**Background**

We build floor-care appliances under contract for a large household brand, which reopens our price every year. The brand wants a robot vacuum that also wipes hard floors and finds its way by lidar. It is for flats with hard floors and short rugs. It will sell in the lower middle of the market, so cost counts in every piece, but so do returns.

**Goals**

- Sweep, vacuum and damp-wipe in one pass, close up to walls.
- Run for 1 hour at normal suction, at 40 W from a 14.4 V battery.
- Travel at 0.25 m/s or more, with a fan of at least 5,000 Pa.
- Carry 0.35 kg of water and dirt, with room for 300 ml of dust and 140 ml of water.
- Cross door strips 5 mm high.
- Stop at stairs, and notice a light touch or getting stuck under furniture.
- Let the owner empty it, refill it and clear out hair without tools, and change the battery with a screwdriver.

**Constraints**

- 100,000 a year.
- Pass under furniture 110 mm above the floor, and turn on the spot within a 350 mm circle, soft bristles aside.
- At most 3 kg empty.
- It must fit the brand's dock, which the robot backs into. The dock needs two contact faces of 21 x 4 mm, 102 mm between centres and 72 mm above the floor, each turned outward by 19 degrees. They carry 24 V at 1 A. The dock empties the dust through an opening 49 mm wide and 18 mm high, centred, with its lower edge 13 mm above the floor.
- Indoor use at 10 to 35 °C, among dust, hair and drips of its own water.
- Laser class 1; household appliance safety to IEC 60335-1 and 60335-2-2.
- Bought parts in common sizes, so that we can change supplier.

**Design reasoning**

## What decides the size

The dock fixes the rear face, and the furniture fixes the height. The body is 304 mm across. The farthest hard point from the middle of the axle is the small roller at the rear, at 158 mm, so the robot turns within 317 mm. A body that used the full 350 mm would need about 22% more plastic in the big mouldings, for a longer brush and nothing else in the brief.

| Choice | Taken | Rejected, and why |
|---|---|---|
| Scanner | Turret sunk into the lid, top at 96 mm | Behind a slot in the bumper: the body hides everything to the rear |
| Dust and water | One drawer at the rear | Bin under a top hatch: the dock's opening then needs a second seal between shell and bin |
| Wheels | Sprung trailing arms | Fixed axles: a cloth that swells by half a millimetre lifts the tyres |
| Main brush | Floating deck | Fixed: its guard, 3.2 mm above the floor, strikes a 5 mm strip |

The wheel wells leave 188 mm between them. Brush gearbox and end bearing take their share, and the roller gets 149 mm. The battery lies ahead of the brush, to balance the drawer. The fan lies to the left of the dust room.

## Tyres, brush and cloth on one floor

Each wheel's gearbox is its swing arm, pivoted 55 mm ahead of the axle. The spring pulls with 12 N at 33 mm above the pivot: 12 x 33 / 55 = 7 N at the tyre, and about 8 N with the arm's weight. Cloth, caster and brush deck carry the rest. At full drop the spring gives only about 3 N at the tyre.

The brush deck pivots 48 mm ahead of its roller and rises 6 degrees, which lifts the roller 5 mm. The front of the guard's flat frame then clears 5.7 mm.

## Air and water through a drawer

Air passes the brush, a silicone bellows, the dust room, the filter, a duct and the fan. Drawer and duct meet on faces set at 2 degrees, so their foam is squeezed, from 3.5 to 2.5 mm, only as the drawer comes home.

The tank is about 37 cm² in plan and 5.3 cm deep, less a little for the filler: 190 ml. The dust room is 8.7 x 9.0 x 5.3 cm less 23 ml of filter: 390 ml. A check valve shuts the tank when the drawer is out. A pump feeds four 0.6 mm jets over the back of the cloth.

## Touch, edges and low furniture

The bumper slides 4 mm and swings 1.25 degrees, onto two switches. The turret cap hangs on its front ears and rocks 1 degree. That moves its finger 0.7 mm, and the switch needs 0.4.

The front floor sensors lead the trailing caster's contact by 21.5 mm. From 0.3 m/s at 3 m/s² the robot stops in 0.3² / 6 = 15 mm, plus 3 mm of delay.

## What each motor must give

| Axis | Needed | Available |
|---|---|---|
| Wheels | Cloth drag 13 N x 0.4 = 5 N | 4 mN m x 56 x 0.75 = 0.17 N m each, or 10 N for the pair; 0.8 N m each at stall |
| Main brush | 2 N assumed at the tips x 19 mm = 0.04 N m | 8 mN m x 8.6 x 0.8 = 0.055 N m at 1,000 rpm |
| Side brush | 0.3 N assumed x 75 mm = 0.023 N m | 0.03 N m at 160 rpm |
| Lidar | Bearing drag, to be tested | 0.6 mN m x 6 x 0.9 = 3 mN m at 330 rpm |

The weakest wheel gear tooth is on the last pinion. At stall it sees 800 / 17.6 = 45 N, and 45 / (5 x 0.8 x 0.3) = 38 MPa. That is near the limit of moist PA6. The motor drivers limit the current, but at 1.1 A, about what the motor draws at stall, so the stress stays; a lower limit has to be set before release. The axle, 4.95 mm thick in two bronze bushes, sees 14.5 N x 8.8 mm / 11.9 mm³ = 11 MPa.

## Pieces and tools

At 100,000 a year most pieces are moulded, with 0.6 degrees of draft and walls of mostly 1.6 to 2.5 mm.

| Pieces | Material | Process |
|---|---|---|
| Chassis, upper shell, battery cover | PC-ABS V0 | Injection moulding; three slides in the shell |
| Lid, panel, drawer, duct, wheel housings, brush deck, mop plate | ABS | Injection moulding |
| Wheel arms, gear cases, lidar base, turntable | PC-ABS | Injection moulding |
| Bumper, rear window, turret cap | PC; the bumper passes infrared | Injection moulding |
| Gears | Acetal and PA6, alternating along each train | Injection moulding, gated off the running faces |
| Latch, caster fork, small bearings | Acetal | Injection moulding |
| Tyres | TPE | Moulded over the hubs |
| Bellows, fill plug | Silicone | Pressed |
| Flaps, brush blades, gaskets | NBR, foam | Die-cut |
| Axles, caster stem | Stainless 304 | Cold headed |
| Bumper spring; contacts | Stainless 301; nickel-plated brass | Stamped |
| Mop cloth | Microfibre fabric | Die-cut, then bound |

One stepped gear serves both wheel drives and the brush. Bought in are the motors, fan, pump, ranging module, battery of four 18650 cells, filter and a 6804 bearing.

## Leads

One board lies across the front, 54 mm above the floor. The drawer's water joint is low, at 17 mm, but the pump's hoses rise to about 68 mm behind the board, so a leak there could reach it. A splash wall must part pump and hoses from the board; its height and the way through for the leads have to be worked out. Each wheel's lead ends 11 mm from the arm's pivot, so a full swing moves it only about 5 mm. The lidar's leads hang in loops, so the shell can be tipped up to unplug them.

## Building and opening it

Wheel arms, brush deck, lidar and drawer are built aside. The chassis takes sensors and pump, then arms, deck, duct, fan, board and drawer. The shell closes it with ten screws from below. Bumper, battery, brush guard, caster and side brush follow, then the mop.

The owner unlatches the guard and swings the roller out. The caster pulls out, and the side brush pulls off. The battery is behind three screws.

## Check against the brief

| Target | Verdict |
|---|---|
| One pass, close to walls | Layout does it; cleaning to be tested, also on short rugs, where the cloth can't lift |
| 1 h at 40 W, 14.4 V | Met with a new pack: 14.4 x 3.2 / 40 = 1.15 h. At 80% capacity it is 0.92 h, short of the hour; cells of 3,500 mAh would then give 1.01 h. Must the hour hold for a worn pack? |
| 0.25 m/s | Met: 85 rpm on 68 mm tyres, 0.30 m/s |
| 5,000 Pa | Met at the fan: 6,000 Pa rated |
| 0.35 kg, 300 ml, 140 ml | Volumes met: 390 and 190 ml. The axle and drag sums include the 0.35 kg; the drawer's rails have yet to be tested under it |
| 5 mm strips | Missed with the mop on: its nose ramp ends 4 mm up, so a square strip catches. The nose must end above 5 mm; room for this under the drip bar is still to be found. Mop off, to be tested: the caster's fork stands 6.2 mm up and the side brush's hub 5.8 mm, since at 5 and 4 mm they would rub on the strip. The drawer's skids, 3.2 mm up, have a front ramp of 16 degrees; a plain round foot would meet the strip at 39 degrees. The climb takes about 7 N a wheel, but over 6 N the trailing arm swings down and the controller must ease off. So it backs off 80 mm and takes the strip at a run: 0.3 m/s is worth 0.3² / (2 x 9.81) = 4.6 mm of lift, before losses |
| Stairs | Forward, to be tested; missed in reverse. After backing, the caster points forward and the lead is 9.5 mm, so the controller holds the robot to 0.15 m/s for 50 mm, in which the caster swings round. From that speed it stops in 0.15² / 6 = 4 mm, plus 1.5 mm of delay. No floor sensor lies at the rear, where mop and drawer would block its view, so a full drawer can tip the robot over an edge. The controller therefore lets it back only over floor that it has crossed on the same run, into the dock too; to be tested beside stairs |
| Light touch; stuck under furniture | To be tested; estimates are 3 N and 7 N |
| Care without tools | To be tested at the side brush. It pulls off by hand, where a screw would need a tool: a rubber ring on the shaft's tip, 4.6 mm across, squeezes through the hub's 4.2 mm hole. The ring's hold is to be tested. The drawer has no undercut grip; its pull is to be tested |
| Battery by screwdriver | Met: three screws free the cover, and the pack's plug lies under it |
| 110 mm; 350 mm circle | Met: 96 and 317 mm |
| 3 kg | 2.6 kg estimated; to be weighed |
| Dock | Met in outline and place, within 0.5 mm: contacts 21 x 4 mm, 101.6 mm between centres, 72.4 mm up, turned by 19.2 degrees; opening 49 x 18.2 mm, 12.8 mm up, behind a mouth that flares by up to 1 mm a side. The contacts have rounded edges, so only the middle 1 mm of their height is flat; docking and charging to be tested |
| Indoor climate, dust, drips | To be tested |
| Laser class 1 | Met by the module's rating |
| IEC 60335 | To be tested |
| Common bought parts | Met for the bare motors, bearing, cells and screws; missed for fan, ranging module and side brush gearmotor, whose grooved tip is made to order |
| Cost | Not costed |

One more point is open: a full drawer moves the centre of mass from about 9 mm ahead of the axle to 3 mm behind it. With the mop off the robot can then sit back, on two skids under the drawer, which lifts the caster and the front floor sensors. Weight must move forward, unless tests show that it still steers and stops at edges.

The model that follows doesn't have the splash wall or a higher mop nose yet. Both hold up its release, and so do the wheel motors' lower current limit, the balance with a full drawer and the test of the rule for backing. Can you accept one supplier each for fan, side brush gearmotor and ranging module?

design.py (build123d, millimetres) builds the pieces and their assembly, and ends with product, the parts list, where each made piece names the folder of its shop programs. Its other words: bodies: what moves as one, the first standing still; joins: how the copies of a body hold; joints: a tree, each at 0 in the pose drawn; after: joints that move first; stops: copies that meet at the end of a range; couples: gears, screws, belts and cables; followers: pushed along until they touch; rolls: how it runs on the floor; springs: their two ends; cables: drawn only; order: each copy with the way it comes from, and how far; show: about six seconds of the product at work; along: threaded on before the wire is fixed; bends: pressed aside as the other moves; limbs: a latch, tab or flap that bends as part of its piece; yearly: how many are made in a year; spec: the ratings, loads, sizes and flows of such a product; turn: leaves its place by turning; drives: what moves each axis; tools: tool points with their payload. Part 1 of 5:

FILE: design.py
"""Robot vacuum and mop with lidar. z is up, +y is forward, +x is the robot's right; the origin lies on the floor under its centre."""

import math

from build123d import *


# Mouldings
SKIN = 2.5  # lid, outer walls and the chassis' walls
WALL = 2  # housings
THIN = 1.6  # gearboxes and inner pieces
DRAFT = 0.6  # degrees
SHUT_OFF = 3  # degrees, of edges along which the halves of a mould shut on each other
COVE, ROOT_COVE, THIN_COVE = 1.1, 1, 0.8  # inside corners have half the wall as their radius
LEAD_IN = 0.3
GATE_WELL = 0.6  # room for the vestige of a gate on a face that slides
SIDES = (1, -1)  # right, left

# Thread-forming screws, 2.6 and 2.2
BOSS_D, PILOT_D, CLEAR_D = 5.8, 2.05, 2.9
SMALL_BOSS_D, SMALL_PILOT_D, SMALL_CLEAR_D = 4.8, 1.75, 2.5

# Body
BODY_R = 152
BELLY_Z = 10
FLOOR_Z = BELLY_Z + 3
SKIRT_Z = 18  # lower edge of the wall and the bumper
RIM_Z, RIM_R, BEVEL_Z = 78, 149.2, 73.5  # a bevel runs round the top of wall and bumper
TOP_Z = 79
DECK_Z = TOP_Z - SKIN  # the shell's deck, on which the lid lies
CEILING_Z = DECK_Z - SKIN
LEDGE_Z = 75.7  # the shell's ledge under the bumper's lip
LID_R = 145.5
LID_FRONT_R, LID_FRONT_Y = 136, -3
SHOULDER = ((145.5, -9), (133.5, -1))  # where the lid steps in for the bumper
PANEL_W, PANEL_REAR_Y, PANEL_BAND = 91, -70, 9  # a band of the lid falls gently toward the panel
SEAM = 0.3
KEY_Y, KEYS_W, KEY_L, KEY_R = 99, 41, 15, 5.5
KEY_X = KEYS_W / 4
KEY_FLANGE_Z, KEY_STOP = (DECK_Z - 1.7, DECK_Z - 0.5), 0.8  # a key rides on its switch, with play above and below
PINHOLE = (0, 86)
GRILLE_Y, GRILLE_Z, GRILLE_PITCH, GRILLE_SLOT, GRILLE_SLOTS = (-89, -29), 32.5, 5.2, 2.4, 8
WINDOW_W, WINDOW_TOP_Z, WINDOW_R = 140, 76.2, (149.3, 151.6)
STRIP_ANGLE, STRIP_Z, STRIP_L, STRIP_H, STRIP_R = 19.2, 72.4, 21, 4, 154.4
STRIP_EDGE_R, STRIP_PROUD = 1.5, 1.8
STRIP_T, STRIP_DEPTH, STRIP_FLANGE = 0.3, 5.15, 2.5
RECEIVER_X = 26  # dock receivers behind the window
SHELL_SCREWS = [(s * x, y) for x, y in ((139, -22), (120, -78), (86, -31), (48, 52), (47, 119)) for s in SIDES]
APRON_Z = 27  # lower edge of the shell behind the bumper
TUBE_D, TUBE_TOP_Z = 9, 58  # the chassis' screw tubes
LID_SCREWS = [(s * x, y) for x, y in ((60, -122), (128, -52), (78, 90)) for s in SIDES]
PANEL_SCREWS = [(33, 112), (-33, 112), (0, -52)]
CUP_Z = 71.5  # floor of the cups in which the lid's bosses stand
CUP_SLOT = 1.2  # the lid's cups and screw holes are longer by this toward its centre, so that it stays centred however it shrinks
BOX_GUIDES_X = (-12, 70)  # ribs over the box
WIRE_WAY_X, WIRE_HOOKS_Y, WIRE_HOOK = 38, (-62, -108), (5, 1.6, 3, 6.5, SKIN, 0)  # hooks that keep the rear leads off the box

# Bumper
BUMP, SWAY = 4, 1.25  # travel, and the degrees that it swings when a flank is hit
BUMPER_Y, BUMPER_END_Y, BUMPER_LIP_R, BUMPER_TOP_Z = 3.5, 1.5, 139.5, 78.5  # at rest its centre lies ahead of the body's
RUB_Z, RUB_FROM, RUB_T, RUB_TAPER = (19.5, 28.5), 10, 2, 4
BUMPER_SCREW_R, BUMPER_SCREW_ANGLES, BUMPER_BOSS_Z = 147.8, (15, 36, 60, 90, 120, 144, 165), 26.5
FLANGE_R, FLANGE_Y, FLANGE_Z = 147, 2, (18.3, 20.3)  # the chassis' front flange and the shell's wall over it, on which the bumper lands
LOW_WALL_R, LOW_WALL_Y, STEP_Y = 139.5, -4.5, -8  # the chassis' wall under the flange, and where it steps out to the rear rim
RETAINER_R, RETAINER_Y = 142.5, -3
GUIDE_X, GUIDE_Y, GUIDE_D = 85, 115, 5  # two posts keep the bumper from coming forward, and it swings about either
SWAY_TRAVEL = GUIDE_X * math.radians(SWAY)  # how far its middle goes back as it swings
LEAF_T, LEAF_H, LEAF_Y, LEAF_Z, LEAF_ROOT, LEAF_WING, LEAF_ANGLE = 0.4, 8, 134, 42, 12, 40.4, 13.4
LEAF_BEND_R, LEAF_NECK, LEAF_TAB = 6 * LEAF_T, 0.8, 10.5
LEAF_SCREWS = [(s * 6, LEAF_Y - 7) for s in SIDES]

# Lidar
LIDAR_Y = 17
CAP_R, CAP_Z, CAP_SKIRT_Z, CAP_POST, CAP_WINDOW_R = 34, 96, 90, 2.4, 2
COLLAR_R = 35.5
DISC_R, DISC_T = 32.8, 0.5
ROTOR_R = 30.5
ROTOR_Z = (70.4, 92.5)
LASER_X, LASER_D, LENS_X, LENS_H, OPTICS_Z = -18, 7.5, (2, 19), 8, 85
HOOD_Y = (-16.5, -21)  # inner ends of the two openings
LIDAR_BASE_Z = 64  # top of the base plate
LIDAR_SCREW_R, LIDAR_EARS, EAR_W = 41, range(45, 360, 90), 8
LIDAR_BEARING = (20, 32, 7)  # 6804 with shields, lightly oiled
BEARING_SCREW_R, BEARING_WASHER = 19.2, (3.2, 9, 0.8)  # ISO 7093
BELT_Z, BELT_D, TURNTABLE_PITCH_D, PULLEY_PITCH_D, LIDAR_MOTOR_X = 69.4, 1.5, 57.5, 9.5, 45
TURNTABLE_Z = (66.4, 68.2)
ROTOR_SCREWS = [(0, 23), (-21, 9), (21, 9)]
HEAD_SCREWS = [(-18, -8), (18, -8)]
LINK_SCREWS = [(-22, 0), (22, 0)]
BEARING_Z = LIDAR_BASE_Z - LIDAR_BEARING[2]
LINK_Z = BEARING_Z - 3.4
CODE_R, CODE_H, CODE_TEETH = (28.2, 29.4), 2, 15  # the ring by which the scanner knows its bearing
CAP_FOOT_Z, CAP_HINGE_Y, CAP_ROCK = LIDAR_BASE_Z + 1.1, 26.5, 1  # the cap hangs on its front ears, which bend by these degrees until its rim lands on the base
CAP_SWITCH_R, CAP_SWITCH_ANGLE, CAP_SWITCH_GAP = 33.9, 205, 0.15
LINK_GIVE = 0.35  # the link board's arm bends this far under the closed switch before the cap lands; drawn as travel of the plunger

# Wheel arms, in their own frame: origin on the pivot at the motor's face, x forward, z outboard
ARM_X, PIVOT_Y, AXLE_Z, ARM_L, DROP = 115, 55, 34, 55, 27
RISE = 0.7  # travel that is left while the robot stands on its mop, so that the cloth takes the weight that the springs don't
WHEEL_D, HUB_D, WHEEL_W, WHEEL_GAP, TREAD_BLOCKS = 68, 59, 17, 1, 20
NOSE_R, TAIL_R = 14.5, 21
SPLIT, COVER_TOP = 8, 14.4  # where case and cover meet; the cover's outer face
STAGES = ((0.5, 12, 44), (0.6, 12, 50), (0.8, 12, 44))  # module, pinion, wheel: 56 to 1
SHIFT, BACKLASH = 0.3, 0.16  # in modules
CENTRES = [m * (a + b) / 2 for m, a, b in STAGES]
GEAR_X = (-CENTRES[0], -CENTRES[0] - CENTRES[1])
GEAR_Z, PINION_Z, FIRST_WHEEL_Z, OUTER_ROW_Z, AXLE_GEAR_Z = (2.2, 12.2), (2.6, 7.2), (3, 6.6), (8.2, 12), (2.6, 7.6)
PIN_D, PIN_Z = 2, (0.5, 14.5)
PRESS, KNURL_PRESS = 0.02, 0.08  # in plastic: of a plain pin or a flatted shaft where a stop backs the fit, and of a knurled pin
ARM_EARS = [(-5.8, 16.1), (-5.8, -16.1), (-ARM_L - TAIL_R - 2.2, 0)]
SLEEVE_D, STUB_D = 27.4, 7  # the two journals of the pivot
BUSH = (5, 9, 5)
BUSH_Z = (-3.2, 9.4)
AXLE = ((4.5, -11.6, -4.4), (4.95, -4.4, 2), (6, 2, 9.2), (4.95, 9.2, 14))  # diameter, from, to
HORN_Z, HORN_BACK, HORN_HOOK = (5, 8), -8.5, (-5.5, 34.4)  # as it stands with the wheel dropped
WELL = [(96, -35.5), (130.9, -35.5), (130.9, 62.4), (125, 70.2), (96, 70.2)]
HOUSING_SCREWS = [(122, -41.6), (135.8, 6), (89.8, 72.5)]
HOUSING_ROOF_Z, HOUSING_EAR = AXLE_Z + TAIL_R + RISE, 3
ANCHOR_Y, ANCHOR_Z, ANCHOR_D, ANCHOR_WASHER = -27, 66.7, 6.4, (2.7, 6, 0.5)
SPRING_X = ARM_X + sum(HORN_Z) / 2
SPRING_WIRE, SPRING_D, SPRING_COILS, SPRING_FREE = 0.9, 7, 63, 58  # the free length is that of the coils, between the hooks: 12 N, or 8 at the tyre
DROP_SWITCH = (116.7, PIVOT_Y + HORN_BACK - 6.1, HOUSING_ROOF_Z + THIN)

# Brush deck, about the roller's axis
ROLLER_Y, ROLLER_Z, ROLLER_R, ROLLER_HALF, CORE_R, CHEVRON = -4, 19, 19, 74.5, 9, 5
TUNNEL_R, TUNNEL_HALF, DECK_WALL, DECK_FOOT = 20.2, 76.5, 1.8, -14
DECK_PIVOT, DECK_ARM_X, DECK_STUB_D = 48, 62, 4.4
SAG, FLOAT = 1.5, 6  # degrees down and up from where the bristles stand on the floor
DECK_REST_X, DECK_STOP_X, GUARD_HOOK_X = 37, 52, 50
DECK_R = TUNNEL_R + DECK_WALL
MOUTH_W, RAMP_ANGLE, RAMP_H = 32, 30, 4
SPOUT_HALF, SPOUT_Z, SPOUT_END, SPOUT_LIP = 23, (10, 25), -25, 1.2
SKID_X, SKID_W, NOSE_Y, NOSE_ANGLE = 58.5, 3, (25, 34, 42), 24.5  # where the guard's ramp begins, where it ends, and where its skids end
BRUSH_TILT, IDLER_TEETH, DRIVE_TEETH = 48, 36, 28  # 8.6 to 1
IDLER_X = GEAR_X[0] - STAGES[1][0] * (STAGES[1][1] + IDLER_TEETH) / 2
DRIVE_X = IDLER_X - STAGES[1][0] * (IDLER_TEETH + DRIVE_TEETH) / 2
BRUSH_CASE_R = (15.5, 12.6)
BRUSH_EARS = [(DRIVE_X + 22, 16), (DRIVE_X + 22, -16), (8, 15.4)]
DRIVE_BUSH, DRIVE_SQUARE, DRIVE_CORNER, SOCKET_KEY = (10, 14, 6), 7.8, 1.6, 22  # the key's angle from +y
DRIVE_PLAY, DRIVE_BAND, SWING = 0.45, (3, 6), 8  # the depths in the socket between which the square drives; the roller swings in by these degrees
BEARING_CAP, BEARING_CAP_T, ROLLER_PIN = 14, 7, (3, 14, 8)  # the pin's diameter, length and depth in the roller
CAP_REACH = 7  # from the pivot to a cap's screw, and to its pin, which lies under the brush motor
CAP_SCREWS, CAP_SEATS, CAP_PINS = [[(s * (DECK_ARM_X + 4.7), ROLLER_Y + DECK_PIVOT + k * CAP_REACH) for s in SIDES] for k in (1, 0, -1)]
BLADE_T, BLADE_ROOT, END_FLANGE = 1.5, 9.2, 1.1

# Side brush
SIDE_BRUSH, SIDE_BRUSH_R, SIDE_BRUSH_ANGLE, SIDE_BRUSH_ARMS = (86, 93), 75, 73, 3
SIDE_MOTOR = (60, 94)
SIDE_DRIVE_SCREWS, SIDE_DRIVE_Z = [(73, 76.5), (75, 110), (42.5, 87)], 22
SIDE_HUB_Z, SIDE_SQUARE, SIDE_GRIP, SIDE_RECESS = (5.8, 9.4, 11.2), 5, 2.4, 1.8  # the hub's foot, rim and boss; the depths of its square and of the ring's room

# Caster
CASTER_Y, CASTER_TRAIL, CASTER_D, CASTER_W, CASTER_R = 110, 6, 20, 13, 19
CASTER_PIN_D, STEM_D, FORK_RIM_Z, FORK_TOP_Z, DOME_Z, SLEEVE_TOP_Z = 2.5, 4, 16, 29, 30, 41
STEM_Z = (22, FORK_TOP_Z - 1, DOME_Z - 0.6, SLEEVE_TOP_Z, SLEEVE_TOP_Z + 3)  # foot, collar, shoulder, groove, top
STEM_COLLAR_R, GRIP_RING, GRIP_GROOVE = 3.5, (3.2, 0.7), 1  # an O-ring keeps the caster in, and lets it be pulled out for cleaning

# Box
BOX_R, BOX_HALF, BOX_Z, BOX_TOP_Z = 151.6, 109, 9, 65.6
BOX_BAND_Z = (51.5, 58.5)
BOX_FOOT = ((143, BOX_Z), (BOX_R, 17))
BAY_TOP_Z = 66.4
PORT_HALF, PORT_Z, PORT_FRAME = 24.5, (12.8, 31), 28
LATCH_W, LATCH_Z, LATCH_R = 32.4, 43.3, 6
LATCH_TRAVEL, LATCH_BACK_Y, LATCH_EAR, TOOTH_Z = 2.5, (-138.6, -137), 19, 68.2
LATCH_SPRING_Y, LATCH_SPRING_D, LATCH_SPRING_WIRE, LATCH_SPRING_COILS, LATCH_SPRING_FREE = -143.6, 5, 0.45, 7, 14.5
BOX_WALL, BOX_X, BOX_FRONT_Y, WING_X, WING_Y, DUST_X = 1.8, (-36.5, 106), -42, -77, -119, 52.2
TANK_WALL, TANK_R, TANK_STEP_X = 2.4, 148.4, 67  # at the weld
WELD_GROOVE, WELD_TONGUE, WELD_DEEP = (0.6, 1.7), (0.8, 1.5), 0.5  # from the tank's inside
WEDGE, WEDGE_Y = 2, (-45, -107)  # box and duct close in by these degrees, so that their gasket is squeezed only as the box comes home
BOX_SKID_X, BOX_SKID_Y, BOX_SKID_R, BOX_SKID_W = 30, -125, 8, 2.2  # a full box rests on them when the mop is off
BOX_SKID_TIP = (24, 1.4)  # a circle this far ahead, and its radius: the tangent to it is a ramp of 16 degrees for door strips
TUB_TOP_Z, RAIL_Z = BOX_TOP_Z - WALL, 61.3
POCKET_Z = PORT_Z[1] + BOX_WALL
PORT_END_Y = -136.4
DUST_LID_REAR_Y, PLUG_RIM_Z, SEAL_T, SEAL_GAP = -131, 58.4, 3, 2.1
FOAM_T, FOAM_GAP = 1.5, 1  # thin gaskets, free and squeezed
FILTER_Y, FILTER_Z, FILTER_T = (-109, -47.5), (BOX_Z + BOX_WALL, 58), 8
VENT_Y, VENT_Z = (-101, -51), (19, 53)  # the filter's window
FILL, FILL_D, TAB_W, TAB_L, FINGER_D, FINGER_DEEP = (84, -64), 14, 9, 19, 16, 5
VALVE, VALVE_D = (68, 17), 7  # x, z
FLAP_T, FLAP_ROOT, GASKET_T = 1, 4, 3.5
LID_CATCH_X, LID_CATCH_Z = (-18, 18), 53

# Mop
MOP_R, MOP_Y, MOP_Z, MOP_CORNER_Y = 151.5, -2, (3, 5.2), -58
MOP_ROLLER, MOP_ROLLER_D, MOP_ROLLER_W = (-154.6, 3.8), 7.2, 9  # y, z
MOP_ROLLER_PLAY = 0.5  # on each side
CLOTH_R, CLOTH_Z, CLOTH_CORNER = 148, (0, 2.2), [(120, -91), (141, -68), (144.5, -52), (141.5, -38)]
MOP_FRONT_Y, MOP_NOSE_Y, STRAP_X = -37, -32.5, 120  # the plate's leading edge, and its nose under the drip bar
MOP_HOOK_X, MOP_HOOK_Y, MOP_HOOK_W, MOP_CATCH_Z, FRONT_HOOK_X = 59.5, -125.5, 7, 17, (-15, 90)
MOP_RIB, MOP_RIBS_Y, MOP_CROSS_Y = 1.2, -45, -62
BOX_RIBS, WING_RIBS = [(-33, -114), (8, -120), (48, -120), (98, -98)], [(-116, -70), (-90, -100), (-62, -112), (116, -70)]  # x and rear end, under box and chassis
MOP_TAPE, MOP_TAPES = (110, 12, 0.8), [(57, -46.5), (-57, -46.5), (0, -104)]  # hook tapes: two along the leading edge, one at the rear
DRIP_HALF, DRIP_Y, DRIPS_X, DRIP_D, DRIP_FEED_X, WICK_Y = 81, -35.4, (-75, -25, 25, 75), 0.6, 57, -56

# Fan
FAN, FAN_R, FAN_Z, FAN_INLET_D, IMPELLER_D = (-81, -77), 34, (42, 60), 26, 60
FAN_SCREWS = [(-52, -47), (-52, -107), (-118, -66.5)]
DUCT_X, DUCT_Y, DUCT_ROOF_Z = (-104, BOX_X[0] - 2), (-117, -41), 40
DUCT_SCREWS = [(-108.2, -50), (-108.2, -80), (-46, -36.6)]
DUCT_FOOT_Z, DUCT_EAR_Z, DUCT_TOWER, GUARD_SLOTS = FLOOR_Z + FOAM_GAP, 20, 6.6, 7

# Chassis fittings
BULKHEAD_Y, BULKHEAD_Z = (-40.4, -38), 52
BATTERY, BATTERY_Y, BAY_ROOF_Z = (70, 37, 37), 60.8, 50
BATTERY_SCREWS = [(28, 87), (-28, 87), (0, 34.6)]
PLUG, PLUG_AT, PLUG_ROOF_Z, PLUG_Z, PLUG_EAR, SOCKET_H = (12, 7), (-17, 33), 37, (-9.5, 3.5), -11.5, 8  # the pack's plug goes up into its socket, in a pocket under the battery cover
DECK_RIB_Y = 23.6
BOARD_Z, BOARD_T = 54, 1.6
BOARD_OUTLINE = [(-76, 59), (76, 59), (76, 98), (60, 112), (38, 112), (38, 124), (-38, 124), (-38, 112), (-60, 112), (-76, 98)]
BOARD_SCREWS = [(s * x, y) for x, y in ((56, 72), (30, 100)) for s in SIDES]
KEY_SWITCH_H, KEY_TRAVEL = 5, 0.25
KEY_STEM_D, KEY_FOOT_Z = 5.4, BOARD_Z + BOARD_T + KEY_SWITCH_H
SHIELD_Z = 66.4
SOCKETS = {  # mouth on the board's edge, the angle at which it faces, pins, pitch; plugs that are alike have their supply and return on the same pins
    "brush": (-37, 59, 270, 2, 2), "fan": (-26.4, 59, 270, 4, 2.5), "battery": (-12.4, 59, 270, 3, 3.96), "lidar": (3.1, 59, 270, 7, 2),
    "box": (16.4, 59, 270, 3, 2), "charge": (25.3, 59, 270, 2, 2.5), "dock": (35.2, 59, 270, 4, 2), "speaker": (60, 59, 270, 2, 1.25), "pump": (69, 59, 270, 2, 1.5),
    "right wheel": (76, 77, 0, 8, 2), "right flank": (76, 92.2, 0, 4, 2), "side brush": (64, 108.5, 49, 2, 2), "right front": (27, 124, 90, 4, 2),
    "left wheel": (-76, 77, 180, 8, 2), "left flank": (-76, 92.2, 180, 3, 2), "left front": (-27, 124, 90, 4, 2),
}
CLIFF_SENSORS, CLIFF, CLIFF_Z = [(s * x, y) for x, y in ((29.5, 125.5), (104.5, 77.6)) for s in SIDES], (11, 6), 25
WALL_SENSOR, WALL_SENSOR_Z, WALL_SENSOR_PIN = (107, 88), 35, (0, 5.2)
BUMP_SWITCH = (63, 115.5, 23.2)
PUMP, PUMP_D, PUMP_L, PUMP_SCREW = (80, 33), 16, 34, (89, 21.5)
DRIP_FEED, DRIP_PEGS = (DRIP_FEED_X, DRIP_Y), [(s * 50, DRIP_Y - 3.1) for s in SIDES]
BOX_STOPS_X, BOX_OVERTRAVEL, BOX_EYE = (-31.5, 100), 0.15, (42, 8, 4.4)  # the box sensor's place, and its notch's width and depth
COUPLING_SCREW, COUPLING_EAR_Z = (VALVE[0] + 9, -34.4), 20
SPEAKER_ANGLE, SPEAKER_R, SPEAKER_Z, SPEAKER_D = -23, 144, 50, 28

# Bought motors: can diameter and length, boss diameter and height, shaft diameter and length, screw pitch and thread, terminals
WHEEL_MOTOR = (24.4, 31, 6, 1.2, 2, 7.6, 17, 2, 2.5)
BRUSH_MOTOR = (27.7, 37.8, 10, 2, 2.3, 12, 16, 2.5, 5)
LIDAR_MOTOR = (24.4, 12.3, 6, 1.2, 2, 8, 17, 2, 2.5)
SHAFT_FLAT, MOTOR_WALL = 0.3, 1.5  # depth of the shafts' flats; wall under the screws of a geared motor
SWITCH_PITCH, SWITCH_T, SWITCH_HINGE, SWITCH_LEVER, SWITCH_LIFT = 6.5, 5.8, (-5.4, 5.3), 18, 12.5  # lever microswitch 13 x 6

ADD, CUT, KEEP = Mode.ADD, Mode.SUBTRACT, Mode.INTERSECT
FAR = 200  # clear of everything


# ---------------------------------------------------------------- outlines and features


def polar(r, angle):
    return r * math.cos(math.radians(angle)), r * math.sin(math.radians(angle))


def mirrored(points, side):
    return [(side * x, y) for x, y in points]


def poly(points, r=0):
    area = sum(a[0] * b[1] - a[1] * b[0] for a, b in zip(points, [*points[1:], points[0]]))
    with BuildSketch() as outline:
        Polygon(*(points if area > 0 else points[::-1]), align=None)
        if r:
            fillet(outline.vertices(), r)
    return outline.sketch


def rect(x0, x1, y0, y1, r=0):
    return poly([(x0, y0), (x1, y0), (x1, y1), (x0, y1)], r)


def pads(w, h, *centres, r=0):
    with BuildSketch() as outline:
        with Locations(*(centres or [(0, 0)])):
            RectangleRounded(w, h, r) if r else Rectangle(w, h)
    return outline.sketch


def discs(d, *centres):
    with BuildSketch() as outline:
        with Locations(*(centres or [(0, 0)])):
            Circle(d / 2)
    return outline.sketch


def slots(length, width, *centres, angle=0):
    with BuildSketch() as outline:
        with Locations(*(centres or [(0, 0)])):
            SlotOverall(length, width, rotation=angle)
    return outline.sketch


def flatted(d):
    """A motor's shaft, or the hole for it."""
    return discs(d) & rect(-d, d / 2 - SHAFT_FLAT, -d, d)


def pear(*circles):
    """Circles (x, r) on the x axis, from +x to -x, joined by their tangents."""
    with BuildSketch() as outline:
        for (xa, ra), (xb, rb) in zip(circles, circles[1:]):
            c = (rb - ra) / (xa - xb)
            s = math.sqrt(1 - c * c)
            a, b = (xa + ra * c, ra * s), (xb + rb * c, rb * s)
            with BuildLine():
                ThreePointArc((a[0], -a[1]), (xa + ra, 0), a)
                Line(a, b)
                ThreePointArc(b, (xb - rb, 0), (b[0], -b[1]))
                Line((b[0], -b[1]), (a[0], -a[1]))
            make_face()
    return outline.sketch


def grown(outline, by):
    with BuildSketch() as larger:
        add(outline)
        offset(amount=by, kind=Kind.INTERSECTION)
    return larger.sketch


def teeth(module, count, shift):
    """A 20 degree involute spur gear. Pinions (shift > 0) have a tooth on the x axis, wheels a gap."""
    pitch, involute = module * count / 2, lambda a: math.tan(a) - a
    base, root, tip = pitch * math.cos(math.radians(20)), pitch + module * (shift - 1.25), pitch + module * (shift + 1)
    thickness = module * (math.pi / 2 + 2 * shift * math.tan(math.radians(20)) - BACKLASH / 2)
    half = lambda r: math.degrees(thickness / 2 / pitch + involute(math.radians(20)) - involute(math.acos(min(base / r, 1))))
    step, radii = 360 / count, (root, (max(root, base) + tip) / 2, tip)
    with BuildSketch() as gear:
        with BuildLine():
            for k in range(count):
                at = step * (k + (shift < 0) / 2)
                ThreePointArc(*[polar(r, at - half(r)) for r in radii])
                Line(polar(tip, at - half(tip)), polar(tip, at + half(tip)))
                ThreePointArc(*[polar(r, at + half(r)) for r in radii[::-1]])
                Line(polar(root, at + half(root)), polar(root, at + step - half(root)))
        make_face()
    return gear.sketch


def pull(outline, start, end, mode=ADD, axis="z", draft=None, place=Location(), r=0):
    """Extrudes an outline along an axis from start, where it is widest, to end, whose edges r rounds. Faces over 3 long get draft.
    The outline's coordinates are (x, y) along z, (y, z) along x, and (x, z) along y."""
    plane, sign = {"z": (Plane.XY, 1), "x": (Plane.YZ, 1), "y": (Plane.XZ, -1)}[axis]
    length = sign * (end - start)
    taper = draft if draft is not None else DRAFT if abs(length) > 3.01 else 0
    solids = extrude(outline, abs(length), dir=(0, 0, 1), taper=taper, mode=Mode.PRIVATE).solids()
    if r:
        solids = [s.fillet(r, s.faces().sort_by(Axis.Z)[-1].edges()) for s in solids]
    add([place * plane.offset(sign * start).location * (s if length > 0 else s.mirror(Plane.XY)) for s in solids], mode=mode)


def straight(outline, start, end, mode=ADD, axis="z", place=Location()):
    """The same without draft: pin holes, seats, gear teeth and pieces that aren't moulded."""
    pull(outline, start, end, mode, axis, 0, place)


def rooted(outline, root, end, r):
    """A drafted wall or boss with a fillet at its root."""
    with BuildPart(mode=Mode.PRIVATE) as wall:
        straight(grown(outline, r + 0.2), root, root - math.copysign(0.5, end - root))
        pull(outline, root, end, draft=DRAFT)
        floors = wall.faces().filter_by(Plane.XY).filter_by_position(Axis.Z, root - 0.01, root + 0.01)
        fillet([edge for floor in floors for wire in floor.inner_wires() for edge in wire.edges()], r)
    add(wall.part)


def turn(profile, mode=ADD, at=(0, 0), arc=(0, 360), place=Location()):
    """Revolves a profile of (r, z) points, or (r, z, fillet), about an upright axis."""
    with BuildSketch() as section:
        add(poly([p[:2] for p in profile]))
        for r, z, radius in (p for p in profile if len(p) == 3):
            fillet(section.vertices().sort_by_distance((r, z, 0))[0], radius)
    solid = revolve(Plane.XZ.location * section.sketch, Axis.Z, arc[1] - arc[0], mode=Mode.PRIVATE)
    add(place * Pos(*at) * Rot(Z=arc[0]) * solid, mode=mode)


def lead_in(d, mouth, floor, *centres):
    """A 45 degree chamfer at the mouth of upright holes."""
    pull(discs(d + 2 * LEAD_IN, *centres), mouth, mouth + math.copysign(LEAD_IN + 0.05, floor - mouth), CUT, draft=45)


def bore(d, mouth, floor, *centres, draft=None):
    """Upright holes with their lead-in."""
    pull(discs(d, *centres), mouth, floor, CUT, draft=draft)
    lead_in(d, mouth, floor, *centres)


def seat(d, mouth, floor, at=(0, 0), ribs=6):
    """A drafted bore with straight crush ribs, which grip a part of diameter d."""
    crest = mouth - math.copysign(0.6, mouth - floor)
    bore(d + 0.7, mouth, floor, at)
    for k in range(ribs):
        pull(pads(1.2, 1.5, (d / 2 + 0.2, 0)), floor, crest, place=Pos(*at) * Rot(Z=k * 360 / ribs))
    bore(d - 0.09, crest, floor, at, draft=0)


def hook_window(sizes, back=0):
    wide, _, high, barb, _, ramp = sizes
    return rect(-wide / 2, wide / 2, -barb - 0.4 - (high + ramp) * SHUT_LEAN, back)


def snap_hook(sizes, place):
    """A tapered arm that stands on z = 0 with its barb toward -y, and the window in the plate through which the barb is moulded.
    A barb whose holding face rises by ramp lets go at a firm pull."""
    wide, thick, high, barb, plate, ramp = sizes
    lean, top = high * LEAN, high + ramp + 2.6
    with BuildPart() as hook:
        straight(poly([(0, 0), (-lean, high), (-barb, high + ramp), (-barb, high + ramp + 0.5), (0.2, top), (thick - 2 * lean, top), (thick, 0)]), -wide / 2, wide / 2, axis="x")
        pull(pads(wide, 4 * thick), 0, top, KEEP, draft=SHUT_OFF)
    add(place * hook.part)
    straight(hook_window(sizes), -plate, 0, CUT, place=place)


def frame(origin, x, z):
    return Plane(origin, x, z).location


LIDAR = Pos(0, LIDAR_Y)
ARM = {s: frame((s * ARM_X, PIVOT_Y, AXLE_Z), (0, 1, 0), (s, 0, 0)) for s in SIDES}
ROLLER = Pos(0, ROLLER_Y, ROLLER_Z)
BRUSH_GEARS = frame((-TUNNEL_HALF - DECK_WALL, *polar(-DRIVE_X, BRUSH_TILT)), (0, *polar(1, BRUSH_TILT)), (-1, 0, 0))  # on the deck
ALONG_X, FLIP = Rot(Y=90), Rot(X=180)
STRIPS = [Rot(Z=s * STRIP_ANGLE) * Pos(0, -STRIP_R, STRIP_Z) for s in SIDES]
BUMPER_SCREWS = [polar(BUMPER_SCREW_R, a) for a in BUMPER_SCREW_ANGLES]
LIDAR_SCREWS = [polar(LIDAR_SCREW_R, a) for a in LIDAR_EARS]
FRONT_EARS, REAR_EARS, CAP_SWITCH = LIDAR_SCREWS[:2], LIDAR_SCREWS[2:], polar(CAP_SWITCH_R, CAP_SWITCH_ANGLE)
BEARING_SCREWS = [polar(BEARING_SCREW_R, a) for a in (60, 240)]
WIRE_HOOKS = [Pos(s * WIRE_WAY_X - way * WIRE_HOOK[3] / 2, y, CEILING_Z) * FLIP * Rot(Z=way * 90) for s in SIDES for y, way in zip(WIRE_HOOKS_Y, (s, -s))]
WALL_EYE = Pos(*WALL_SENSOR, WALL_SENSOR_Z) * Rot(Z=40)
SPEAKER = Rot(Z=SPEAKER_ANGLE) * Pos(SPEAKER_R, 0, SPEAKER_Z)
LEAN, SHUT_LEAN = math.tan(math.radians(DRAFT)), math.tan(math.radians(SHUT_OFF))


def wall_r(z, inset=0):
    """Radius of the drafted outer wall at a height."""
    return BODY_R - inset - (z - SKIRT_Z) * LEAN


# ---------------------------------------------------------------- upper shell, lid and keys


def rear_half(ahead=0):
    """All that lies behind the bumper's ends."""
    edge = [(FAR, SHOULDER[0][1] + ahead), *[(x, y + ahead) for x, y in SHOULDER]]
    return poly([(FAR, -FAR), *edge, *mirrored(edge[::-1], -1), (-FAR, -FAR)])


def panel_outline(gap=0):
    return slots(2 * FAR + 2 * gap, PANEL_W + 2 * gap, (0, PANEL_REAR_Y + FAR), angle=90)


def grille_outline():
    return slots(GRILLE_Y[1] - GRILLE_Y[0], GRILLE_SLOT, *[(sum(GRILLE_Y) / 2, GRILLE_Z + k * GRILLE_PITCH) for k in range(GRILLE_SLOTS)])


def shell_skin():
    """The shell's outside; the front steps in under the bumper."""
    front, inset = (-6, 186), BODY_R - FLANGE_R
    with BuildPart() as skin:
        turn([(0, SKIRT_Z), (BODY_R, SKIRT_Z), (wall_r(BEVEL_Z), BEVEL_Z), (RIM_R, RIM_Z), (LID_R + 0.4, RIM_Z), (LID_R + 0.4, DECK_Z), (0, DECK_Z)])
        pull(rear_half(0.5), SKIRT_Z - 1, TOP_Z, KEEP)
        turn([(0, SKIRT_Z), (FLANGE_R, SKIRT_Z), (wall_r(72, inset), 72), (FLANGE_R - 3.5, LEDGE_Z), (0, LEDGE_Z)], at=(0, FLANGE_Y), arc=front)
        turn([(0, 70), (LID_FRONT_R - 0.4, 70), (LID_FRONT_R - 0.4, DECK_Z), (0, DECK_Z)], at=(0, LID_FRONT_Y), arc=front)
    return skin.part


def front_notches(mode):
    """Behind the bumper the wall clears the chassis' flange, the bumper's bosses and leaf, the sensors and the wheels.."""
    below = SKIRT_Z - 1
    for outline, top in ((rect(-FLANGE_R - 0.3, FLANGE_R + 0.3, SHOULDER[0][1] - 2, FAR), FLANGE_Z[1]), (rect(-FAR, FAR, 9, FAR), APRON_Z), (rect(-78, 78, 12, FAR), LEAF_Z + 1.5),
                         (rect(-5.5, 5.5, 130, FAR), SHIELD_Z), (rect(80, FAR, 91, 107), WALL_SENSOR_Z + 8), (rect(-FAR, FAR, 46, 76), HOUSING_ROOF_Z + 2.5)):
        pull(grown(outline, (top - below) * SHUT_LEAN), below, top, mode, draft=SHUT_OFF)


def bay_mouth(mode, wider=0):
    pull(rect(-BOX_HALF - 0.9 - wider, BOX_HALF + 0.9 + wider, -FAR, -90), SKIRT_Z - 1, BAY_TOP_Z, mode)


def window_seat(mode):
    with BuildPart(mode=Mode.PRIVATE) as recess:
        turn([(WINDOW_R[0] - 0.23, BAY_TOP_Z - 1), (FAR, BAY_TOP_Z - 1), (FAR, WINDOW_TOP_Z), (WINDOW_R[0] - 0.1, WINDOW_TOP_Z)], arc=(-130, -50))
        pull(rect(-WINDOW_W / 2 - 0.3, WINDOW_W / 2 + 0.3, -FAR, 0), BAY_TOP_Z - 1, RIM_Z, KEEP)
    add(recess.part, mode=mode)


def cup_outline(d):
    """Round for the centre panel, and radial slots for the lid.."""
    return discs(d, *PANEL_SCREWS) + [slots(d + CUP_SLOT, d, (x, y), angle=math.degrees(math.atan2(y, x))) for x, y in LID_SCREWS]


def make_upper_shell():
    end_y, below, rim_z = SHOULDER[0][1], SKIRT_Z - 1, RIM_Z - SKIN
    inset = BODY_R - FLANGE_R + SKIN
    with BuildPart() as shell:
        add(shell_skin())
        with BuildPart(mode=CUT):
            turn([(0, below), (wall_r(below, SKIN), below), (wall_r(BEVEL_Z - 0.6, SKIN), BEVEL_Z - 0.6), (LID_R + 2, rim_z, 0.8), (LID_R, CEILING_Z, 1), (0, CEILING_Z)])
            pull(rect(-FAR, FAR, -FAR, end_y - 1.6), below, RIM_Z, KEEP)
        with BuildPart(mode=CUT):
            turn([(0, below), (wall_r(below, inset), below), (wall_r(71, inset), 71), (FLANGE_R - 4.6, LEDGE_Z - SKIN), (0, LEDGE_Z - SKIN)], at=(0, FLANGE_Y))
            turn([(0, 70), (LID_FRONT_R - 2.6, 70), (LID_FRONT_R - 2.6, CEILING_Z), (0, CEILING_Z)], at=(0, LID_FRONT_Y))
            straight(rect(-FAR, FAR, 2 * end_y, FAR), below, RIM_Z, KEEP)
        front_notches(CUT)
        # the box's bay, and the seat of the rear window above it
        bay_mouth(CUT)
        turn([(147.5, BAY_TOP_Z), (WINDOW_R[0] - 0.1, BAY_TOP_Z), (WINDOW_R[0], rim_z + 0.3), (147.3, rim_z + 0.3)], arc=(-120, -60))
        window_seat(CUT)
        for s in SIDES:
            pull(pads(8, 24, (s * 48.8, -141)), BAY_TOP_Z - 1, STRIP_Z + STRIP_H / 2 + 0.1, CUT)  # for the lead; beside it the wall backs the strip
            pull(pads(7, 12, (s * RECEIVER_X, -146)), BAY_TOP_Z - 1, CEILING_Z, CUT)
            straight(grille_outline(), s * 115, s * FAR, CUT, "x")
        catch = LATCH_BACK_Y[0] - 0.2  # the latch's catch, with a ramp
        pull(rect(-11, 11, catch - 2.2, catch + 0.1), CEILING_Z + 0.5, BAY_TOP_Z)
        straight(poly([(catch - 0.8, BAY_TOP_Z), (catch - 2.3, TOOTH_Z), (catch - 2.3, BAY_TOP_Z)]), -12, 12, CUT, "x")
        pull(pads(1.5, 84, *[(x, -88) for x in BOX_GUIDES_X]), CEILING_Z + 0.5, BOX_TOP_Z + 0.4)
        pull(pads(18, 2.2, (0, sum(BULKHEAD_Y) / 2)), CEILING_Z + 0.5, ROLLER_Z + SPOUT_Z[1] + 2.2)  # keeps the bellows' neck in its notch
        for place in WIRE_HOOKS:
            snap_hook(WIRE_HOOK, place)
        stops = [(s * DECK_STOP_X, ROLLER_Y) for s in SIDES]  # the brush deck's upper stops
        pull(pads(8, WALL, *stops) + pads(WALL, 8, *stops), CEILING_Z + 0.5, ROLLER_Z + DECK_R + DECK_PIVOT * math.sin(math.radians(FLOAT)))
        # bosses, cups and the keys' pocket
        lidar_screws = [(x, y + LIDAR_Y) for x, y in LIDAR_SCREWS]
        pull(discs(BOSS_D, *SHELL_SCREWS), CEILING_Z + 0.5, TUBE_TOP_Z)
        pull(discs(BOSS_D, *lidar_screws), CEILING_Z + 0.5, CAP_FOOT_Z + WALL)
        bore(PILOT_D, CAP_FOOT_Z + WALL, CEILING_Z, *lidar_screws)
        bore(PILOT_D, TUBE_TOP_Z, TUBE_TOP_Z + 8, *SHELL_SCREWS)
        pull(discs(BOSS_D - 2.8, *SHELL_SCREWS), DECK_Z, TUBE_TOP_Z + 9.5, CUT)
        pull(cup_outline(8.6), CEILING_Z + 0.5, CUP_Z - THIN)
        pull(cup_outline(SMALL_BOSS_D + 0.4), DECK_Z, CUP_Z, CUT)
        straight(cup_outline(SMALL_CLEAR_D), CUP_Z - THIN, CUP_Z, CUT)
        pull(pads(KEYS_W + 8, KEY_L + 8, (0, KEY_Y), r=3), CEILING_Z + 0.5, CUP_Z)
        pull(pads(KEYS_W + 4.4, KEY_L + 4.4, (0, KEY_Y), r=1.2), DECK_Z, KEY_FLANGE_Z[0] - KEY_STOP, CUT)
        straight(discs(KEY_STEM_D + 0.4, (KEY_X, KEY_Y), (-KEY_X, KEY_Y)), CUP_Z, DECK_Z, CUT)
        straight(discs(2 * COLLAR_R + 0.6, (0, LIDAR_Y)) + discs(WALL, PINHOLE), CEILING_Z, DECK_Z, CUT)
    return shell.part


def top_plate(screws):
    """Lid and centre panel are cut from one plate, bevelled all round."""
    turn([(0, DECK_Z), (LID_R, DECK_Z), (LID_R, TOP_Z - 0.8), (LID_R - 1, TOP_Z), (0, TOP_Z)])
    straight(rear_half(), DECK_Z, TOP_Z, KEEP)
    turn([(0, DECK_Z), (LID_FRONT_R, DECK_Z), (LID_FRONT_R, TOP_Z - 1), (LID_FRONT_R - 4, TOP_Z), (0, TOP_Z)], at=(0, LID_FRONT_Y), arc=(0, 180))
    pull(discs(SMALL_BOSS_D, *screws), DECK_Z, CUP_Z)
    bore(SMALL_PILOT_D, CUP_Z, DECK_Z + 0.5, *screws)


def make_lid():
    with BuildPart() as lid:
        top_plate(LID_SCREWS)
        straight(panel_outline(SEAM), DECK_Z, TOP_Z, CUT)
        loft([Pos(Z=TOP_Z - 0.5) * panel_outline(SEAM), Pos(Z=TOP_Z) * panel_outline(SEAM + PANEL_BAND)], ruled=True, mode=CUT)
    return lid.part


def make_centre_panel():
    with BuildPart() as panel:
        top_plate(PANEL_SCREWS)
        straight(panel_outline(), CUP_Z, TOP_Z, KEEP)
        straight(discs(2 * COLLAR_R + 2 * SEAM, (0, LIDAR_Y)), DECK_Z, TOP_Z, CUT)
        straight(pads(KEYS_W + SEAM, KEY_L + SEAM, (0, KEY_Y), r=KEY_R), DECK_Z, TOP_Z, CUT)
        straight(discs(1.2, PINHOLE), DECK_Z, TOP_Z, CUT)
    return panel.part


def make_key():
    """The right key, about its stem; the left one is the same, turned round."""
    half = rect(SEAM - KEY_X, FAR, -FAR, FAR)
    face = pads(KEYS_W - SEAM, KEY_L - SEAM, (-KEY_X, 0), r=KEY_R - SEAM) & half
    with BuildPart() as key:
        pull(face, KEY_FLANGE_Z[1], TOP_Z + 0.2)
        chamfer(key.edges().group_by(Axis.Z)[-1], 0.3)
        straight(pads(KEYS_W + 3, KEY_L + 3, (-KEY_X, 0), r=KEY_R) & half, *KEY_FLANGE_Z)  # flange
        straight(grown(face, -1.4), KEY_FLANGE_Z[0], TOP_Z - 1.4, CUT)
        pull(discs(KEY_STEM_D), TOP_Z - 1.4, KEY_FOOT_Z)  # hollow stem
        pull(discs(KEY_STEM_D - 2.7), KEY_FOOT_Z, TOP_Z - 2, CUT)
    return key.part


def strip_slots(mode):
    """Each flares toward the inside, and has a seat there for the strip's flange.."""
    half, high, land, step, deep = STRIP_L / 2 + 0.1, STRIP_H / 2 + 0.1, STRIP_PROUD + 1.4, STRIP_DEPTH - STRIP_T - 0.03, 8
    flare, foot = half + (deep - STRIP_PROUD) * math.tan(math.radians(STRIP_ANGLE + 2)), -high - STRIP_FLANGE - 0.3
    with BuildPart(mode=Mode.PRIVATE) as slot:
        straight(poly([(0, -high), (land, -high), (step, -high - 0.2), (step, foot), (deep, foot - 0.3), (deep, high + 0.5), (land, high), (0, high)]), -flare, flare, axis="x")
        straight(poly([(-half, STRIP_PROUD), (half, STRIP_PROUD), (flare, deep), (-flare, deep)]), -FAR, FAR, KEEP)
    add([strip * slot.part for strip in STRIPS], mode=mode)


def make_rear_window():
    with BuildPart() as window:
        turn([(WINDOW_R[0], BAY_TOP_Z + 0.1), (WINDOW_R[1], BAY_TOP_Z + 0.1), (WINDOW_R[1], BEVEL_Z), (WINDOW_R[0] + 1.1, WINDOW_TOP_Z - 0.2), (WINDOW_R[0], WINDOW_TOP_Z - 0.2)], arc=(-125, -55))
        straight(rect(-WINDOW_W / 2, WINDOW_W / 2, -FAR, 0), BAY_TOP_Z, RIM_Z, KEEP)
        for strip in STRIPS:
            pull(pads(STRIP_L + 6.2, STRIP_H + 3.1, r=2.6), 4.8, STRIP_PROUD, axis="y", draft=10, place=strip)
        strip_slots(CUT)
    return window.part


def make_charging_strip():
    """A channel with round edges, whose face lies on y = 0. Its flange is shut in between window and shell, and the lead is soldered into it."""
    mid = STRIP_T / 2
    leg, back = STRIP_H / 2 - mid, STRIP_DEPTH - mid
    with BuildPart() as strip:
        with BuildSketch(Plane.YZ) as section:
            with BuildLine():
                FilletPolyline((STRIP_DEPTH, leg), (mid, leg), (mid, -leg), (STRIP_DEPTH / 2, -leg), radius=STRIP_EDGE_R - mid)
                FilletPolyline((STRIP_DEPTH / 2, -leg), (back, -leg), (back, -STRIP_H / 2 - STRIP_FLANGE), radius=STRIP_T + mid)
            trace(line_width=STRIP_T)
        extrude(section.sketch, STRIP_L / 2, both=True)
    return strip.part


# ---------------------------------------------------------------- bumper


def make_bumper():
    top, lip_z, knee, centre = BUMPER_TOP_Z, LEDGE_Z + 0.3, BEVEL_Z, (0, BUMPER_Y)
    with BuildPart() as bumper:
        turn([(BODY_R, SKIRT_Z), (wall_r(knee), knee), (147.6, top - 0.4), (146.6, top - 0.4), (146.4, top), (134, top),
              (134, lip_z + 0.5), (146, lip_z, SKIN / 2), (wall_r(knee - 1, SKIN), knee - 1, SKIN / 2), (BODY_R - SKIN, SKIRT_Z)], at=centre, arc=(-2, 182))
        turn([(0, lip_z), (BUMPER_LIP_R, lip_z), (BUMPER_LIP_R, top - 0.5), (BUMPER_LIP_R + 0.5, top), (0, top)], CUT)
        pull(rect(-FAR, FAR, BUMPER_END_Y - 0.3, FAR), SKIRT_Z, TOP_Z, KEEP)
        with BuildPart():  # screw bosses
            for x, y in BUMPER_SCREWS:
                pull(slots(20 + SMALL_BOSS_D, SMALL_BOSS_D, (x, y + 10), angle=90), BUMPER_BOSS_Z, SKIRT_Z)
            straight(discs(2 * BODY_R - WALL, centre), SKIRT_Z, BUMPER_BOSS_Z, KEEP)
        bore(SMALL_PILOT_D, SKIRT_Z, BUMPER_BOSS_Z - 1.4, *BUMPER_SCREWS)
    return bumper.part


def make_bumper_retainer():
    """The strip under the bumper that keeps it on the chassis' flange."""
    guides = [(s * GUIDE_X, GUIDE_Y) for s in SIDES]
    with BuildPart() as strip:
        turn([(130, SKIRT_Z - WALL), (BODY_R - 1.6, SKIRT_Z - WALL), (BODY_R - 0.6, SKIRT_Z - 1), (BODY_R - 0.6, SKIRT_Z), (130, SKIRT_Z)], at=(0, BUMPER_Y), arc=(0, 180))
        straight(discs(2 * RETAINER_R, (0, RETAINER_Y)), SKIRT_Z - WALL, SKIRT_Z, CUT)
        straight(discs(GUIDE_D, *guides), SKIRT_Z, FLANGE_Z[1] + 0.7)
        pull(discs(GUIDE_D - 3, *guides), FLANGE_Z[1] + 0.7, SKIRT_Z, CUT)
        straight(discs(SMALL_CLEAR_D, *BUMPER_SCREWS), SKIRT_Z - WALL, SKIRT_Z, CUT)
    return strip.part


def make_rubbing_strip():
    low, high = RUB_Z
    with BuildPart() as strip:
        turn([(wall_r(low), low), (BODY_R + RUB_T, low + 0.6, 1.2), (BODY_R + RUB_T, high - 0.6, 1.2), (wall_r(high), high)], at=(0, BUMPER_Y), arc=(RUB_FROM, 180 - RUB_FROM))
        for s in SIDES:  # its ends taper
            ramp = [(BODY_R + 0.6, -1), (BODY_R + 0.6, 0), (BODY_R + RUB_T + 0.1, RUB_TAPER), (BODY_R + RUB_T + 1, -1)]
            straight(poly(mirrored(ramp, s)), low, high, CUT, place=Pos(0, BUMPER_Y) * Rot(Z=s * RUB_FROM))
    return strip.part


def make_bumper_leaf():
    """Two sprung wings on a screwed tab."""
    r, reach = LEAF_BEND_R, polar(LEAF_WING, LEAF_ANGLE)
    with BuildPart() as leaf:
        with BuildSketch(Plane.XY.offset(-r - LEAF_NECK)) as wings:
            with BuildLine():
                FilletPolyline((-LEAF_ROOT - reach[0], reach[1] + LEAF_T / 2), (-LEAF_ROOT, LEAF_T / 2), (LEAF_ROOT, LEAF_T / 2), (LEAF_ROOT + reach[0], reach[1] + LEAF_T / 2), radius=r + LEAF_T / 2)
            trace(line_width=LEAF_T)
        extrude(wings.sketch, -LEAF_H)
        with BuildSketch(Plane.YZ) as tab:
            with BuildLine():
                FilletPolyline((LEAF_T / 2, -r - LEAF_NECK - 1), (LEAF_T / 2, LEAF_T / 2), (-LEAF_TAB, LEAF_T / 2), radius=r + LEAF_T / 2)
            trace(line_width=LEAF_T)
        extrude(tab.sketch, LEAF_ROOT - 2, both=True)
        straight(discs(SMALL_CLEAR_D, *[(x, y - LEAF_Y) for x, y in LEAF_SCREWS]), -1, 1, CUT)
    return leaf.part


# ---------------------------------------------------------------- lidar, about its axis


def cap_bore(z):
    return CAP_R - WALL + (CAP_SKIRT_Z - z) * LEAN

def belt_way(mode):
    pull(rect(20, 40, -18.8, 18.8), CAP_FOOT_Z, BELT_Z + 2.5, mode, draft=SHUT_OFF)


def interrupter(by=0):
    return rect(-CODE_R[1] - 2.3 - by, -CODE_R[0] + 2.3 + by, -2.2 - by, 2.2 + by)


def lidar_ears(low, high):
    for a in LIDAR_EARS:
        straight(slots(2 * EAR_W, EAR_W, (LIDAR_SCREW_R - EAR_W / 2, 0)), low, high, place=Rot(Z=a))


def make_turret_cap():
    """A knock of about 7 N, from ahead or above, rocks it back on its switch; a harder one ends on the base."""
    foot, roof = CAP_FOOT_Z, CAP_Z - DISC_T - 1.8
    beside_post = pads(2 * CAP_R, CAP_SKIRT_Z - TOP_Z, *[(s * (CAP_R + CAP_POST / 2), (TOP_Z + CAP_SKIRT_Z) / 2) for s in SIDES], r=CAP_WINDOW_R)
    with BuildPart() as cap:
        turn([(0, CAP_Z - DISC_T), (DISC_R + 0.1, CAP_Z - DISC_T), (DISC_R + 0.1, CAP_Z), (CAP_R - 0.7, CAP_Z), (CAP_R - 0.05, CAP_Z - 1.2), (CAP_R, CAP_SKIRT_Z),
              (COLLAR_R - 0.16, TOP_Z), (COLLAR_R, foot), (0, foot)])
        with BuildPart(mode=CUT):  # the four windows between the posts
            straight(beside_post, -FAR, FAR, axis="x")
            straight(beside_post, -FAR, FAR, KEEP, "y")
        lidar_ears(foot, foot + WALL)
        turn([(0, foot), (cap_bore(foot), foot), (cap_bore(roof), roof, 0.8), (0, roof)], CUT)
        for a in range(0, 360, 90):  # ribs behind the posts, with which they bear a knock of 120 N
            pull(rect(ROTOR_R + 0.9, CAP_R - 1, 0.1 - CAP_POST / 2, CAP_POST / 2 - 0.1), roof + 0.3, TOP_Z - 3, place=Rot(Z=a))
        straight(discs(CLEAR_D, *FRONT_EARS) + discs(SMALL_BOSS_D + 0.5, *REAR_EARS), foot, foot + WALL, CUT)
        pull(pads(2.6, 4, (CAP_SWITCH_R, 0)), foot, LINK_Z + KEY_SWITCH_H + CAP_SWITCH_GAP, place=Rot(Z=CAP_SWITCH_ANGLE))  # the finger over the switch
        belt_way(CUT)
    return cap.part


def make_cap_disc():
    with BuildPart() as disc:
        straight(discs(2 * DISC_R), 0, DISC_T)
    return disc.part


def optics_outline():
    return discs(LASER_D, (LASER_X, OPTICS_Z)) + rect(*LENS_X, OPTICS_Z - LENS_H / 2, OPTICS_Z + LENS_H / 2, 3)


def make_rotor_cover():
    low, high = ROTOR_Z
    with BuildPart() as cover:
        turn([(ROTOR_R + 0.1, low), (ROTOR_R - 0.15, high, 2), (0, high), (0, high - THIN), (ROTOR_R - 0.15 - THIN, high - THIN, 0.6), (ROTOR_R + 0.1 - THIN, low)])
        pull(discs(BOSS_D, *ROTOR_SCREWS), high - 1, TURNTABLE_Z[1])
        bore(SMALL_PILOT_D, TURNTABLE_Z[1], TURNTABLE_Z[1] + 7, *ROTOR_SCREWS)
        pull(discs(BOSS_D - 2.4, *ROTOR_SCREWS), high, TURNTABLE_Z[1] + 8.5, CUT)
        with BuildPart():  # hoods round laser and lens
            pull(rect(-FAR, LASER_X + LASER_D / 2 + 1.2, -FAR, HOOD_Y[0]) + rect(LENS_X[0] - 1.2, FAR, -FAR, HOOD_Y[1]), high - 1, OPTICS_Z - LENS_H / 2 - 1.2)
            straight(discs(2 * ROTOR_R - 2.4), low, high, KEEP)
        straight(optics_outline(), -FAR, HOOD_Y[0] + 1, CUT, "y")
    return cover.part


HUB_HOOK = (4, 1.1, TURNTABLE_Z[0] - BEARING_Z + 0.1, 0.85, TURNTABLE_Z[1] - TURNTABLE_Z[0], 0)
HUB_HOOKS = [Rot(Z=a) * Pos(0, LIDAR_BEARING[0] / 2 - 0.35, TURNTABLE_Z[0]) * FLIP for a in range(0, 360, 120)]


def make_turntable():
    """Hollow hub, floor, code ring and the belt's seat."""
    (low, high), hub, groove = TURNTABLE_Z, LIDAR_BEARING[0] / 2 + 0.045, (TURNTABLE_PITCH_D - BELT_D) / 2
    foot = BEARING_Z
    with BuildPart() as table:
        for a in range(0, 360, 60):  # crush ribs for the bearing
            pull(pads(1.4, 1.5, (hub - 0.4, 0)), LIDAR_BASE_Z, foot + 0.6, place=Rot(Z=a))
        straight(discs(2 * hub), foot, LIDAR_BASE_Z, KEEP)
        turn([(hub - 2, foot), (hub - 0.4, foot), (hub - 0.3, LIDAR_BASE_Z), (hub + 1.2, LIDAR_BASE_Z), (hub + 1.6, low), (ROTOR_R, low), (ROTOR_R, high - 0.4), (groove, high),
              (groove, ROTOR_Z[0] + 0.6), (groove - THIN, ROTOR_Z[0] + 0.6), (groove - THIN, high), (hub - 1.85, high)])
        pitch = 360 / CODE_TEETH
        for k in range(CODE_TEETH):  # the first tooth is half as wide, and marks the zero
            turn([(CODE_R[0], low - CODE_H), (CODE_R[1], low - CODE_H), (CODE_R[1], low), (CODE_R[0], low)], arc=(k * pitch, (k + (0.5 if k else 0.25)) * pitch))
        straight(discs(SMALL_CLEAR_D, *ROTOR_SCREWS, *HEAD_SCREWS), low, high, CUT)
        for place in HUB_HOOKS:  # three fingers catch under the inner ring
            pull(pads(HUB_HOOK[0] + 2.4, 8), low - foot, 0, CUT, place=place)
            snap_hook(HUB_HOOK, place)
    return table.part


def make_lidar_base():
    """The bearing goes in from below, against a lip."""
    top, outside = LIDAR_BASE_Z, LIDAR_BEARING[1]
    motor = [(LIDAR_MOTOR_X, s * LIDAR_MOTOR[6] / 2) for s in SIDES]
    with BuildPart() as base:
        straight(pear((LIDAR_MOTOR_X, 14), (0, COLLAR_R + 0.5)), top - WALL, top)
        lidar_ears(top - WALL, top)
        rooted(discs(outside + 4.6), top - WALL, BEARING_Z, ROOT_COVE)
        pull(discs(BOSS_D, *BEARING_SCREWS), top - 1, BEARING_Z)
        turn([(0, top), (outside / 2 + 1.6, top), (outside / 2 + 0.8, top + 1.2), (0, top + 1.2)])
        pull(discs(SMALL_BOSS_D, *LINK_SCREWS), top - 1, LINK_Z)
        straight(discs(BOSS_D, *FRONT_EARS), top, CAP_FOOT_Z)  # clamp the cap's front ears
        pull(discs(SMALL_BOSS_D, *REAR_EARS), top, CAP_FOOT_Z + WALL, draft=1)  # leave its rear ears free
        straight(interrupter(0.3) + Rot(Z=CAP_SWITCH_ANGLE) * pads(8, 5, (CAP_SWITCH_R + 2.2, 0)), top - WALL, top, CUT)
        seat(outside, BEARING_Z, top, ribs=8)
        straight(discs(outside - 2.8), top, top + 2, CUT)
        bore(SMALL_PILOT_D, BEARING_Z, top - 0.7, *BEARING_SCREWS)
        bore(SMALL_PILOT_D, LINK_Z, top - 1.4, *LINK_SCREWS)
        pull(discs(CLEAR_D + 0.1, *LIDAR_SCREWS), top - WALL, CAP_FOOT_Z + WALL, CUT, draft=1)
        straight(discs(LIDAR_MOTOR[2] + 0.1, (LIDAR_MOTOR_X, 0)) + discs(2.2, *motor), top - WALL, top, CUT)
    return base.part


def make_lidar_pulley():
    """The belt's middle lies on z = 0."""
    floor, hole, tip = (PULLEY_PITCH_D - BELT_D) / 2, LIDAR_MOTOR[4] - PRESS, LIDAR_BASE_Z - WALL + LIDAR_MOTOR[5] - BELT_Z
    with BuildPart() as pulley:
        turn([(0, -3.6), (2.4, -3.6), (2.5, -2), (floor + 1.5, -1.9), (floor + 1.5, -1.3), (floor, -0.6), (floor, 0.6), (floor + 1.5, 1.3), (floor + 1.5, 1.9), (floor, 2), (0, 2)])
        straight(flatted(hole), -3.6, tip, CUT)
        lead_in(hole, -3.6, 2)
    return pulley.part


# ---------------------------------------------------------------- dust and water box

MOP_CATCHES = [(s * MOP_HOOK_X, MOP_HOOK_Y) for s in SIDES]
MOP_HOOK = (MOP_HOOK_W, 1.6, MOP_CATCH_Z - MOP_Z[1], 0.8, MOP_Z[1] - MOP_Z[0], 0.6)  # 15 N each to let go
MOP_HOOKS = [Pos(x, y - 1.9, MOP_Z[1]) for x, y in MOP_CATCHES]
FRONT_HOOK = (MOP_HOOK_W, 1.25, *MOP_HOOK[2:])  # 7 N each
FRONT_HOOKS = [Pos(x, BOX_FRONT_Y - 0.25, MOP_Z[1]) for x in FRONT_HOOK_X]
BOX_SKIDS = [(s * BOX_SKID_X, BOX_SKID_Y) for s in SIDES]
LID_HOOK = (8, 1.25, TUB_TOP_Z - LID_CATCH_Z + 0.05, 0.85, WALL, 0.7)  # 11 N each to let go
LID_HOOKS = [Pos(x, BOX_FRONT_Y + 0.8, TUB_TOP_Z) * Rot(Y=180) for x in LID_CATCH_X]
INLET = rect(-SPOUT_HALF, SPOUT_HALF, ROLLER_Z + SPOUT_Z[0], ROLLER_Z + SPOUT_Z[1], 2)
FILTER_X = BOX_X[0] + BOX_WALL + (TUB_TOP_Z - FILTER_Z[0]) * LEAN + FOAM_GAP  # at its foot; it leans with the wall


def latch_outline(gap=0, below=0):
    return rect(-LATCH_W / 2 - gap, LATCH_W / 2 + gap, LATCH_Z - gap - below, FAR, LATCH_R + gap)


def dust_opening(inset=0):
    with BuildSketch() as opening:
        add(rect(BOX_X[0] + BOX_WALL + inset, DUST_X - inset, DUST_LID_REAR_Y + inset, BOX_FRONT_Y - BOX_WALL - inset))
        fillet(opening.vertices().group_by(Axis.Y)[-1], max(3 - inset, 0.5))
    return opening.sketch


def wedge(y):
    """How far the gasket's seats stand to the right at y."""
    return (y - WEDGE_Y[0]) * math.tan(math.radians(WEDGE))


def wedge_face(x, z):
    """Lays the plane x = 0 on a seat, which passes through (x, z) where the wedge begins."""
    return Pos(x, WEDGE_Y[0], z) * Rot(Z=-WEDGE) * Rot(Y=-DRAFT) * Pos(0, -WEDGE_Y[0], -z)
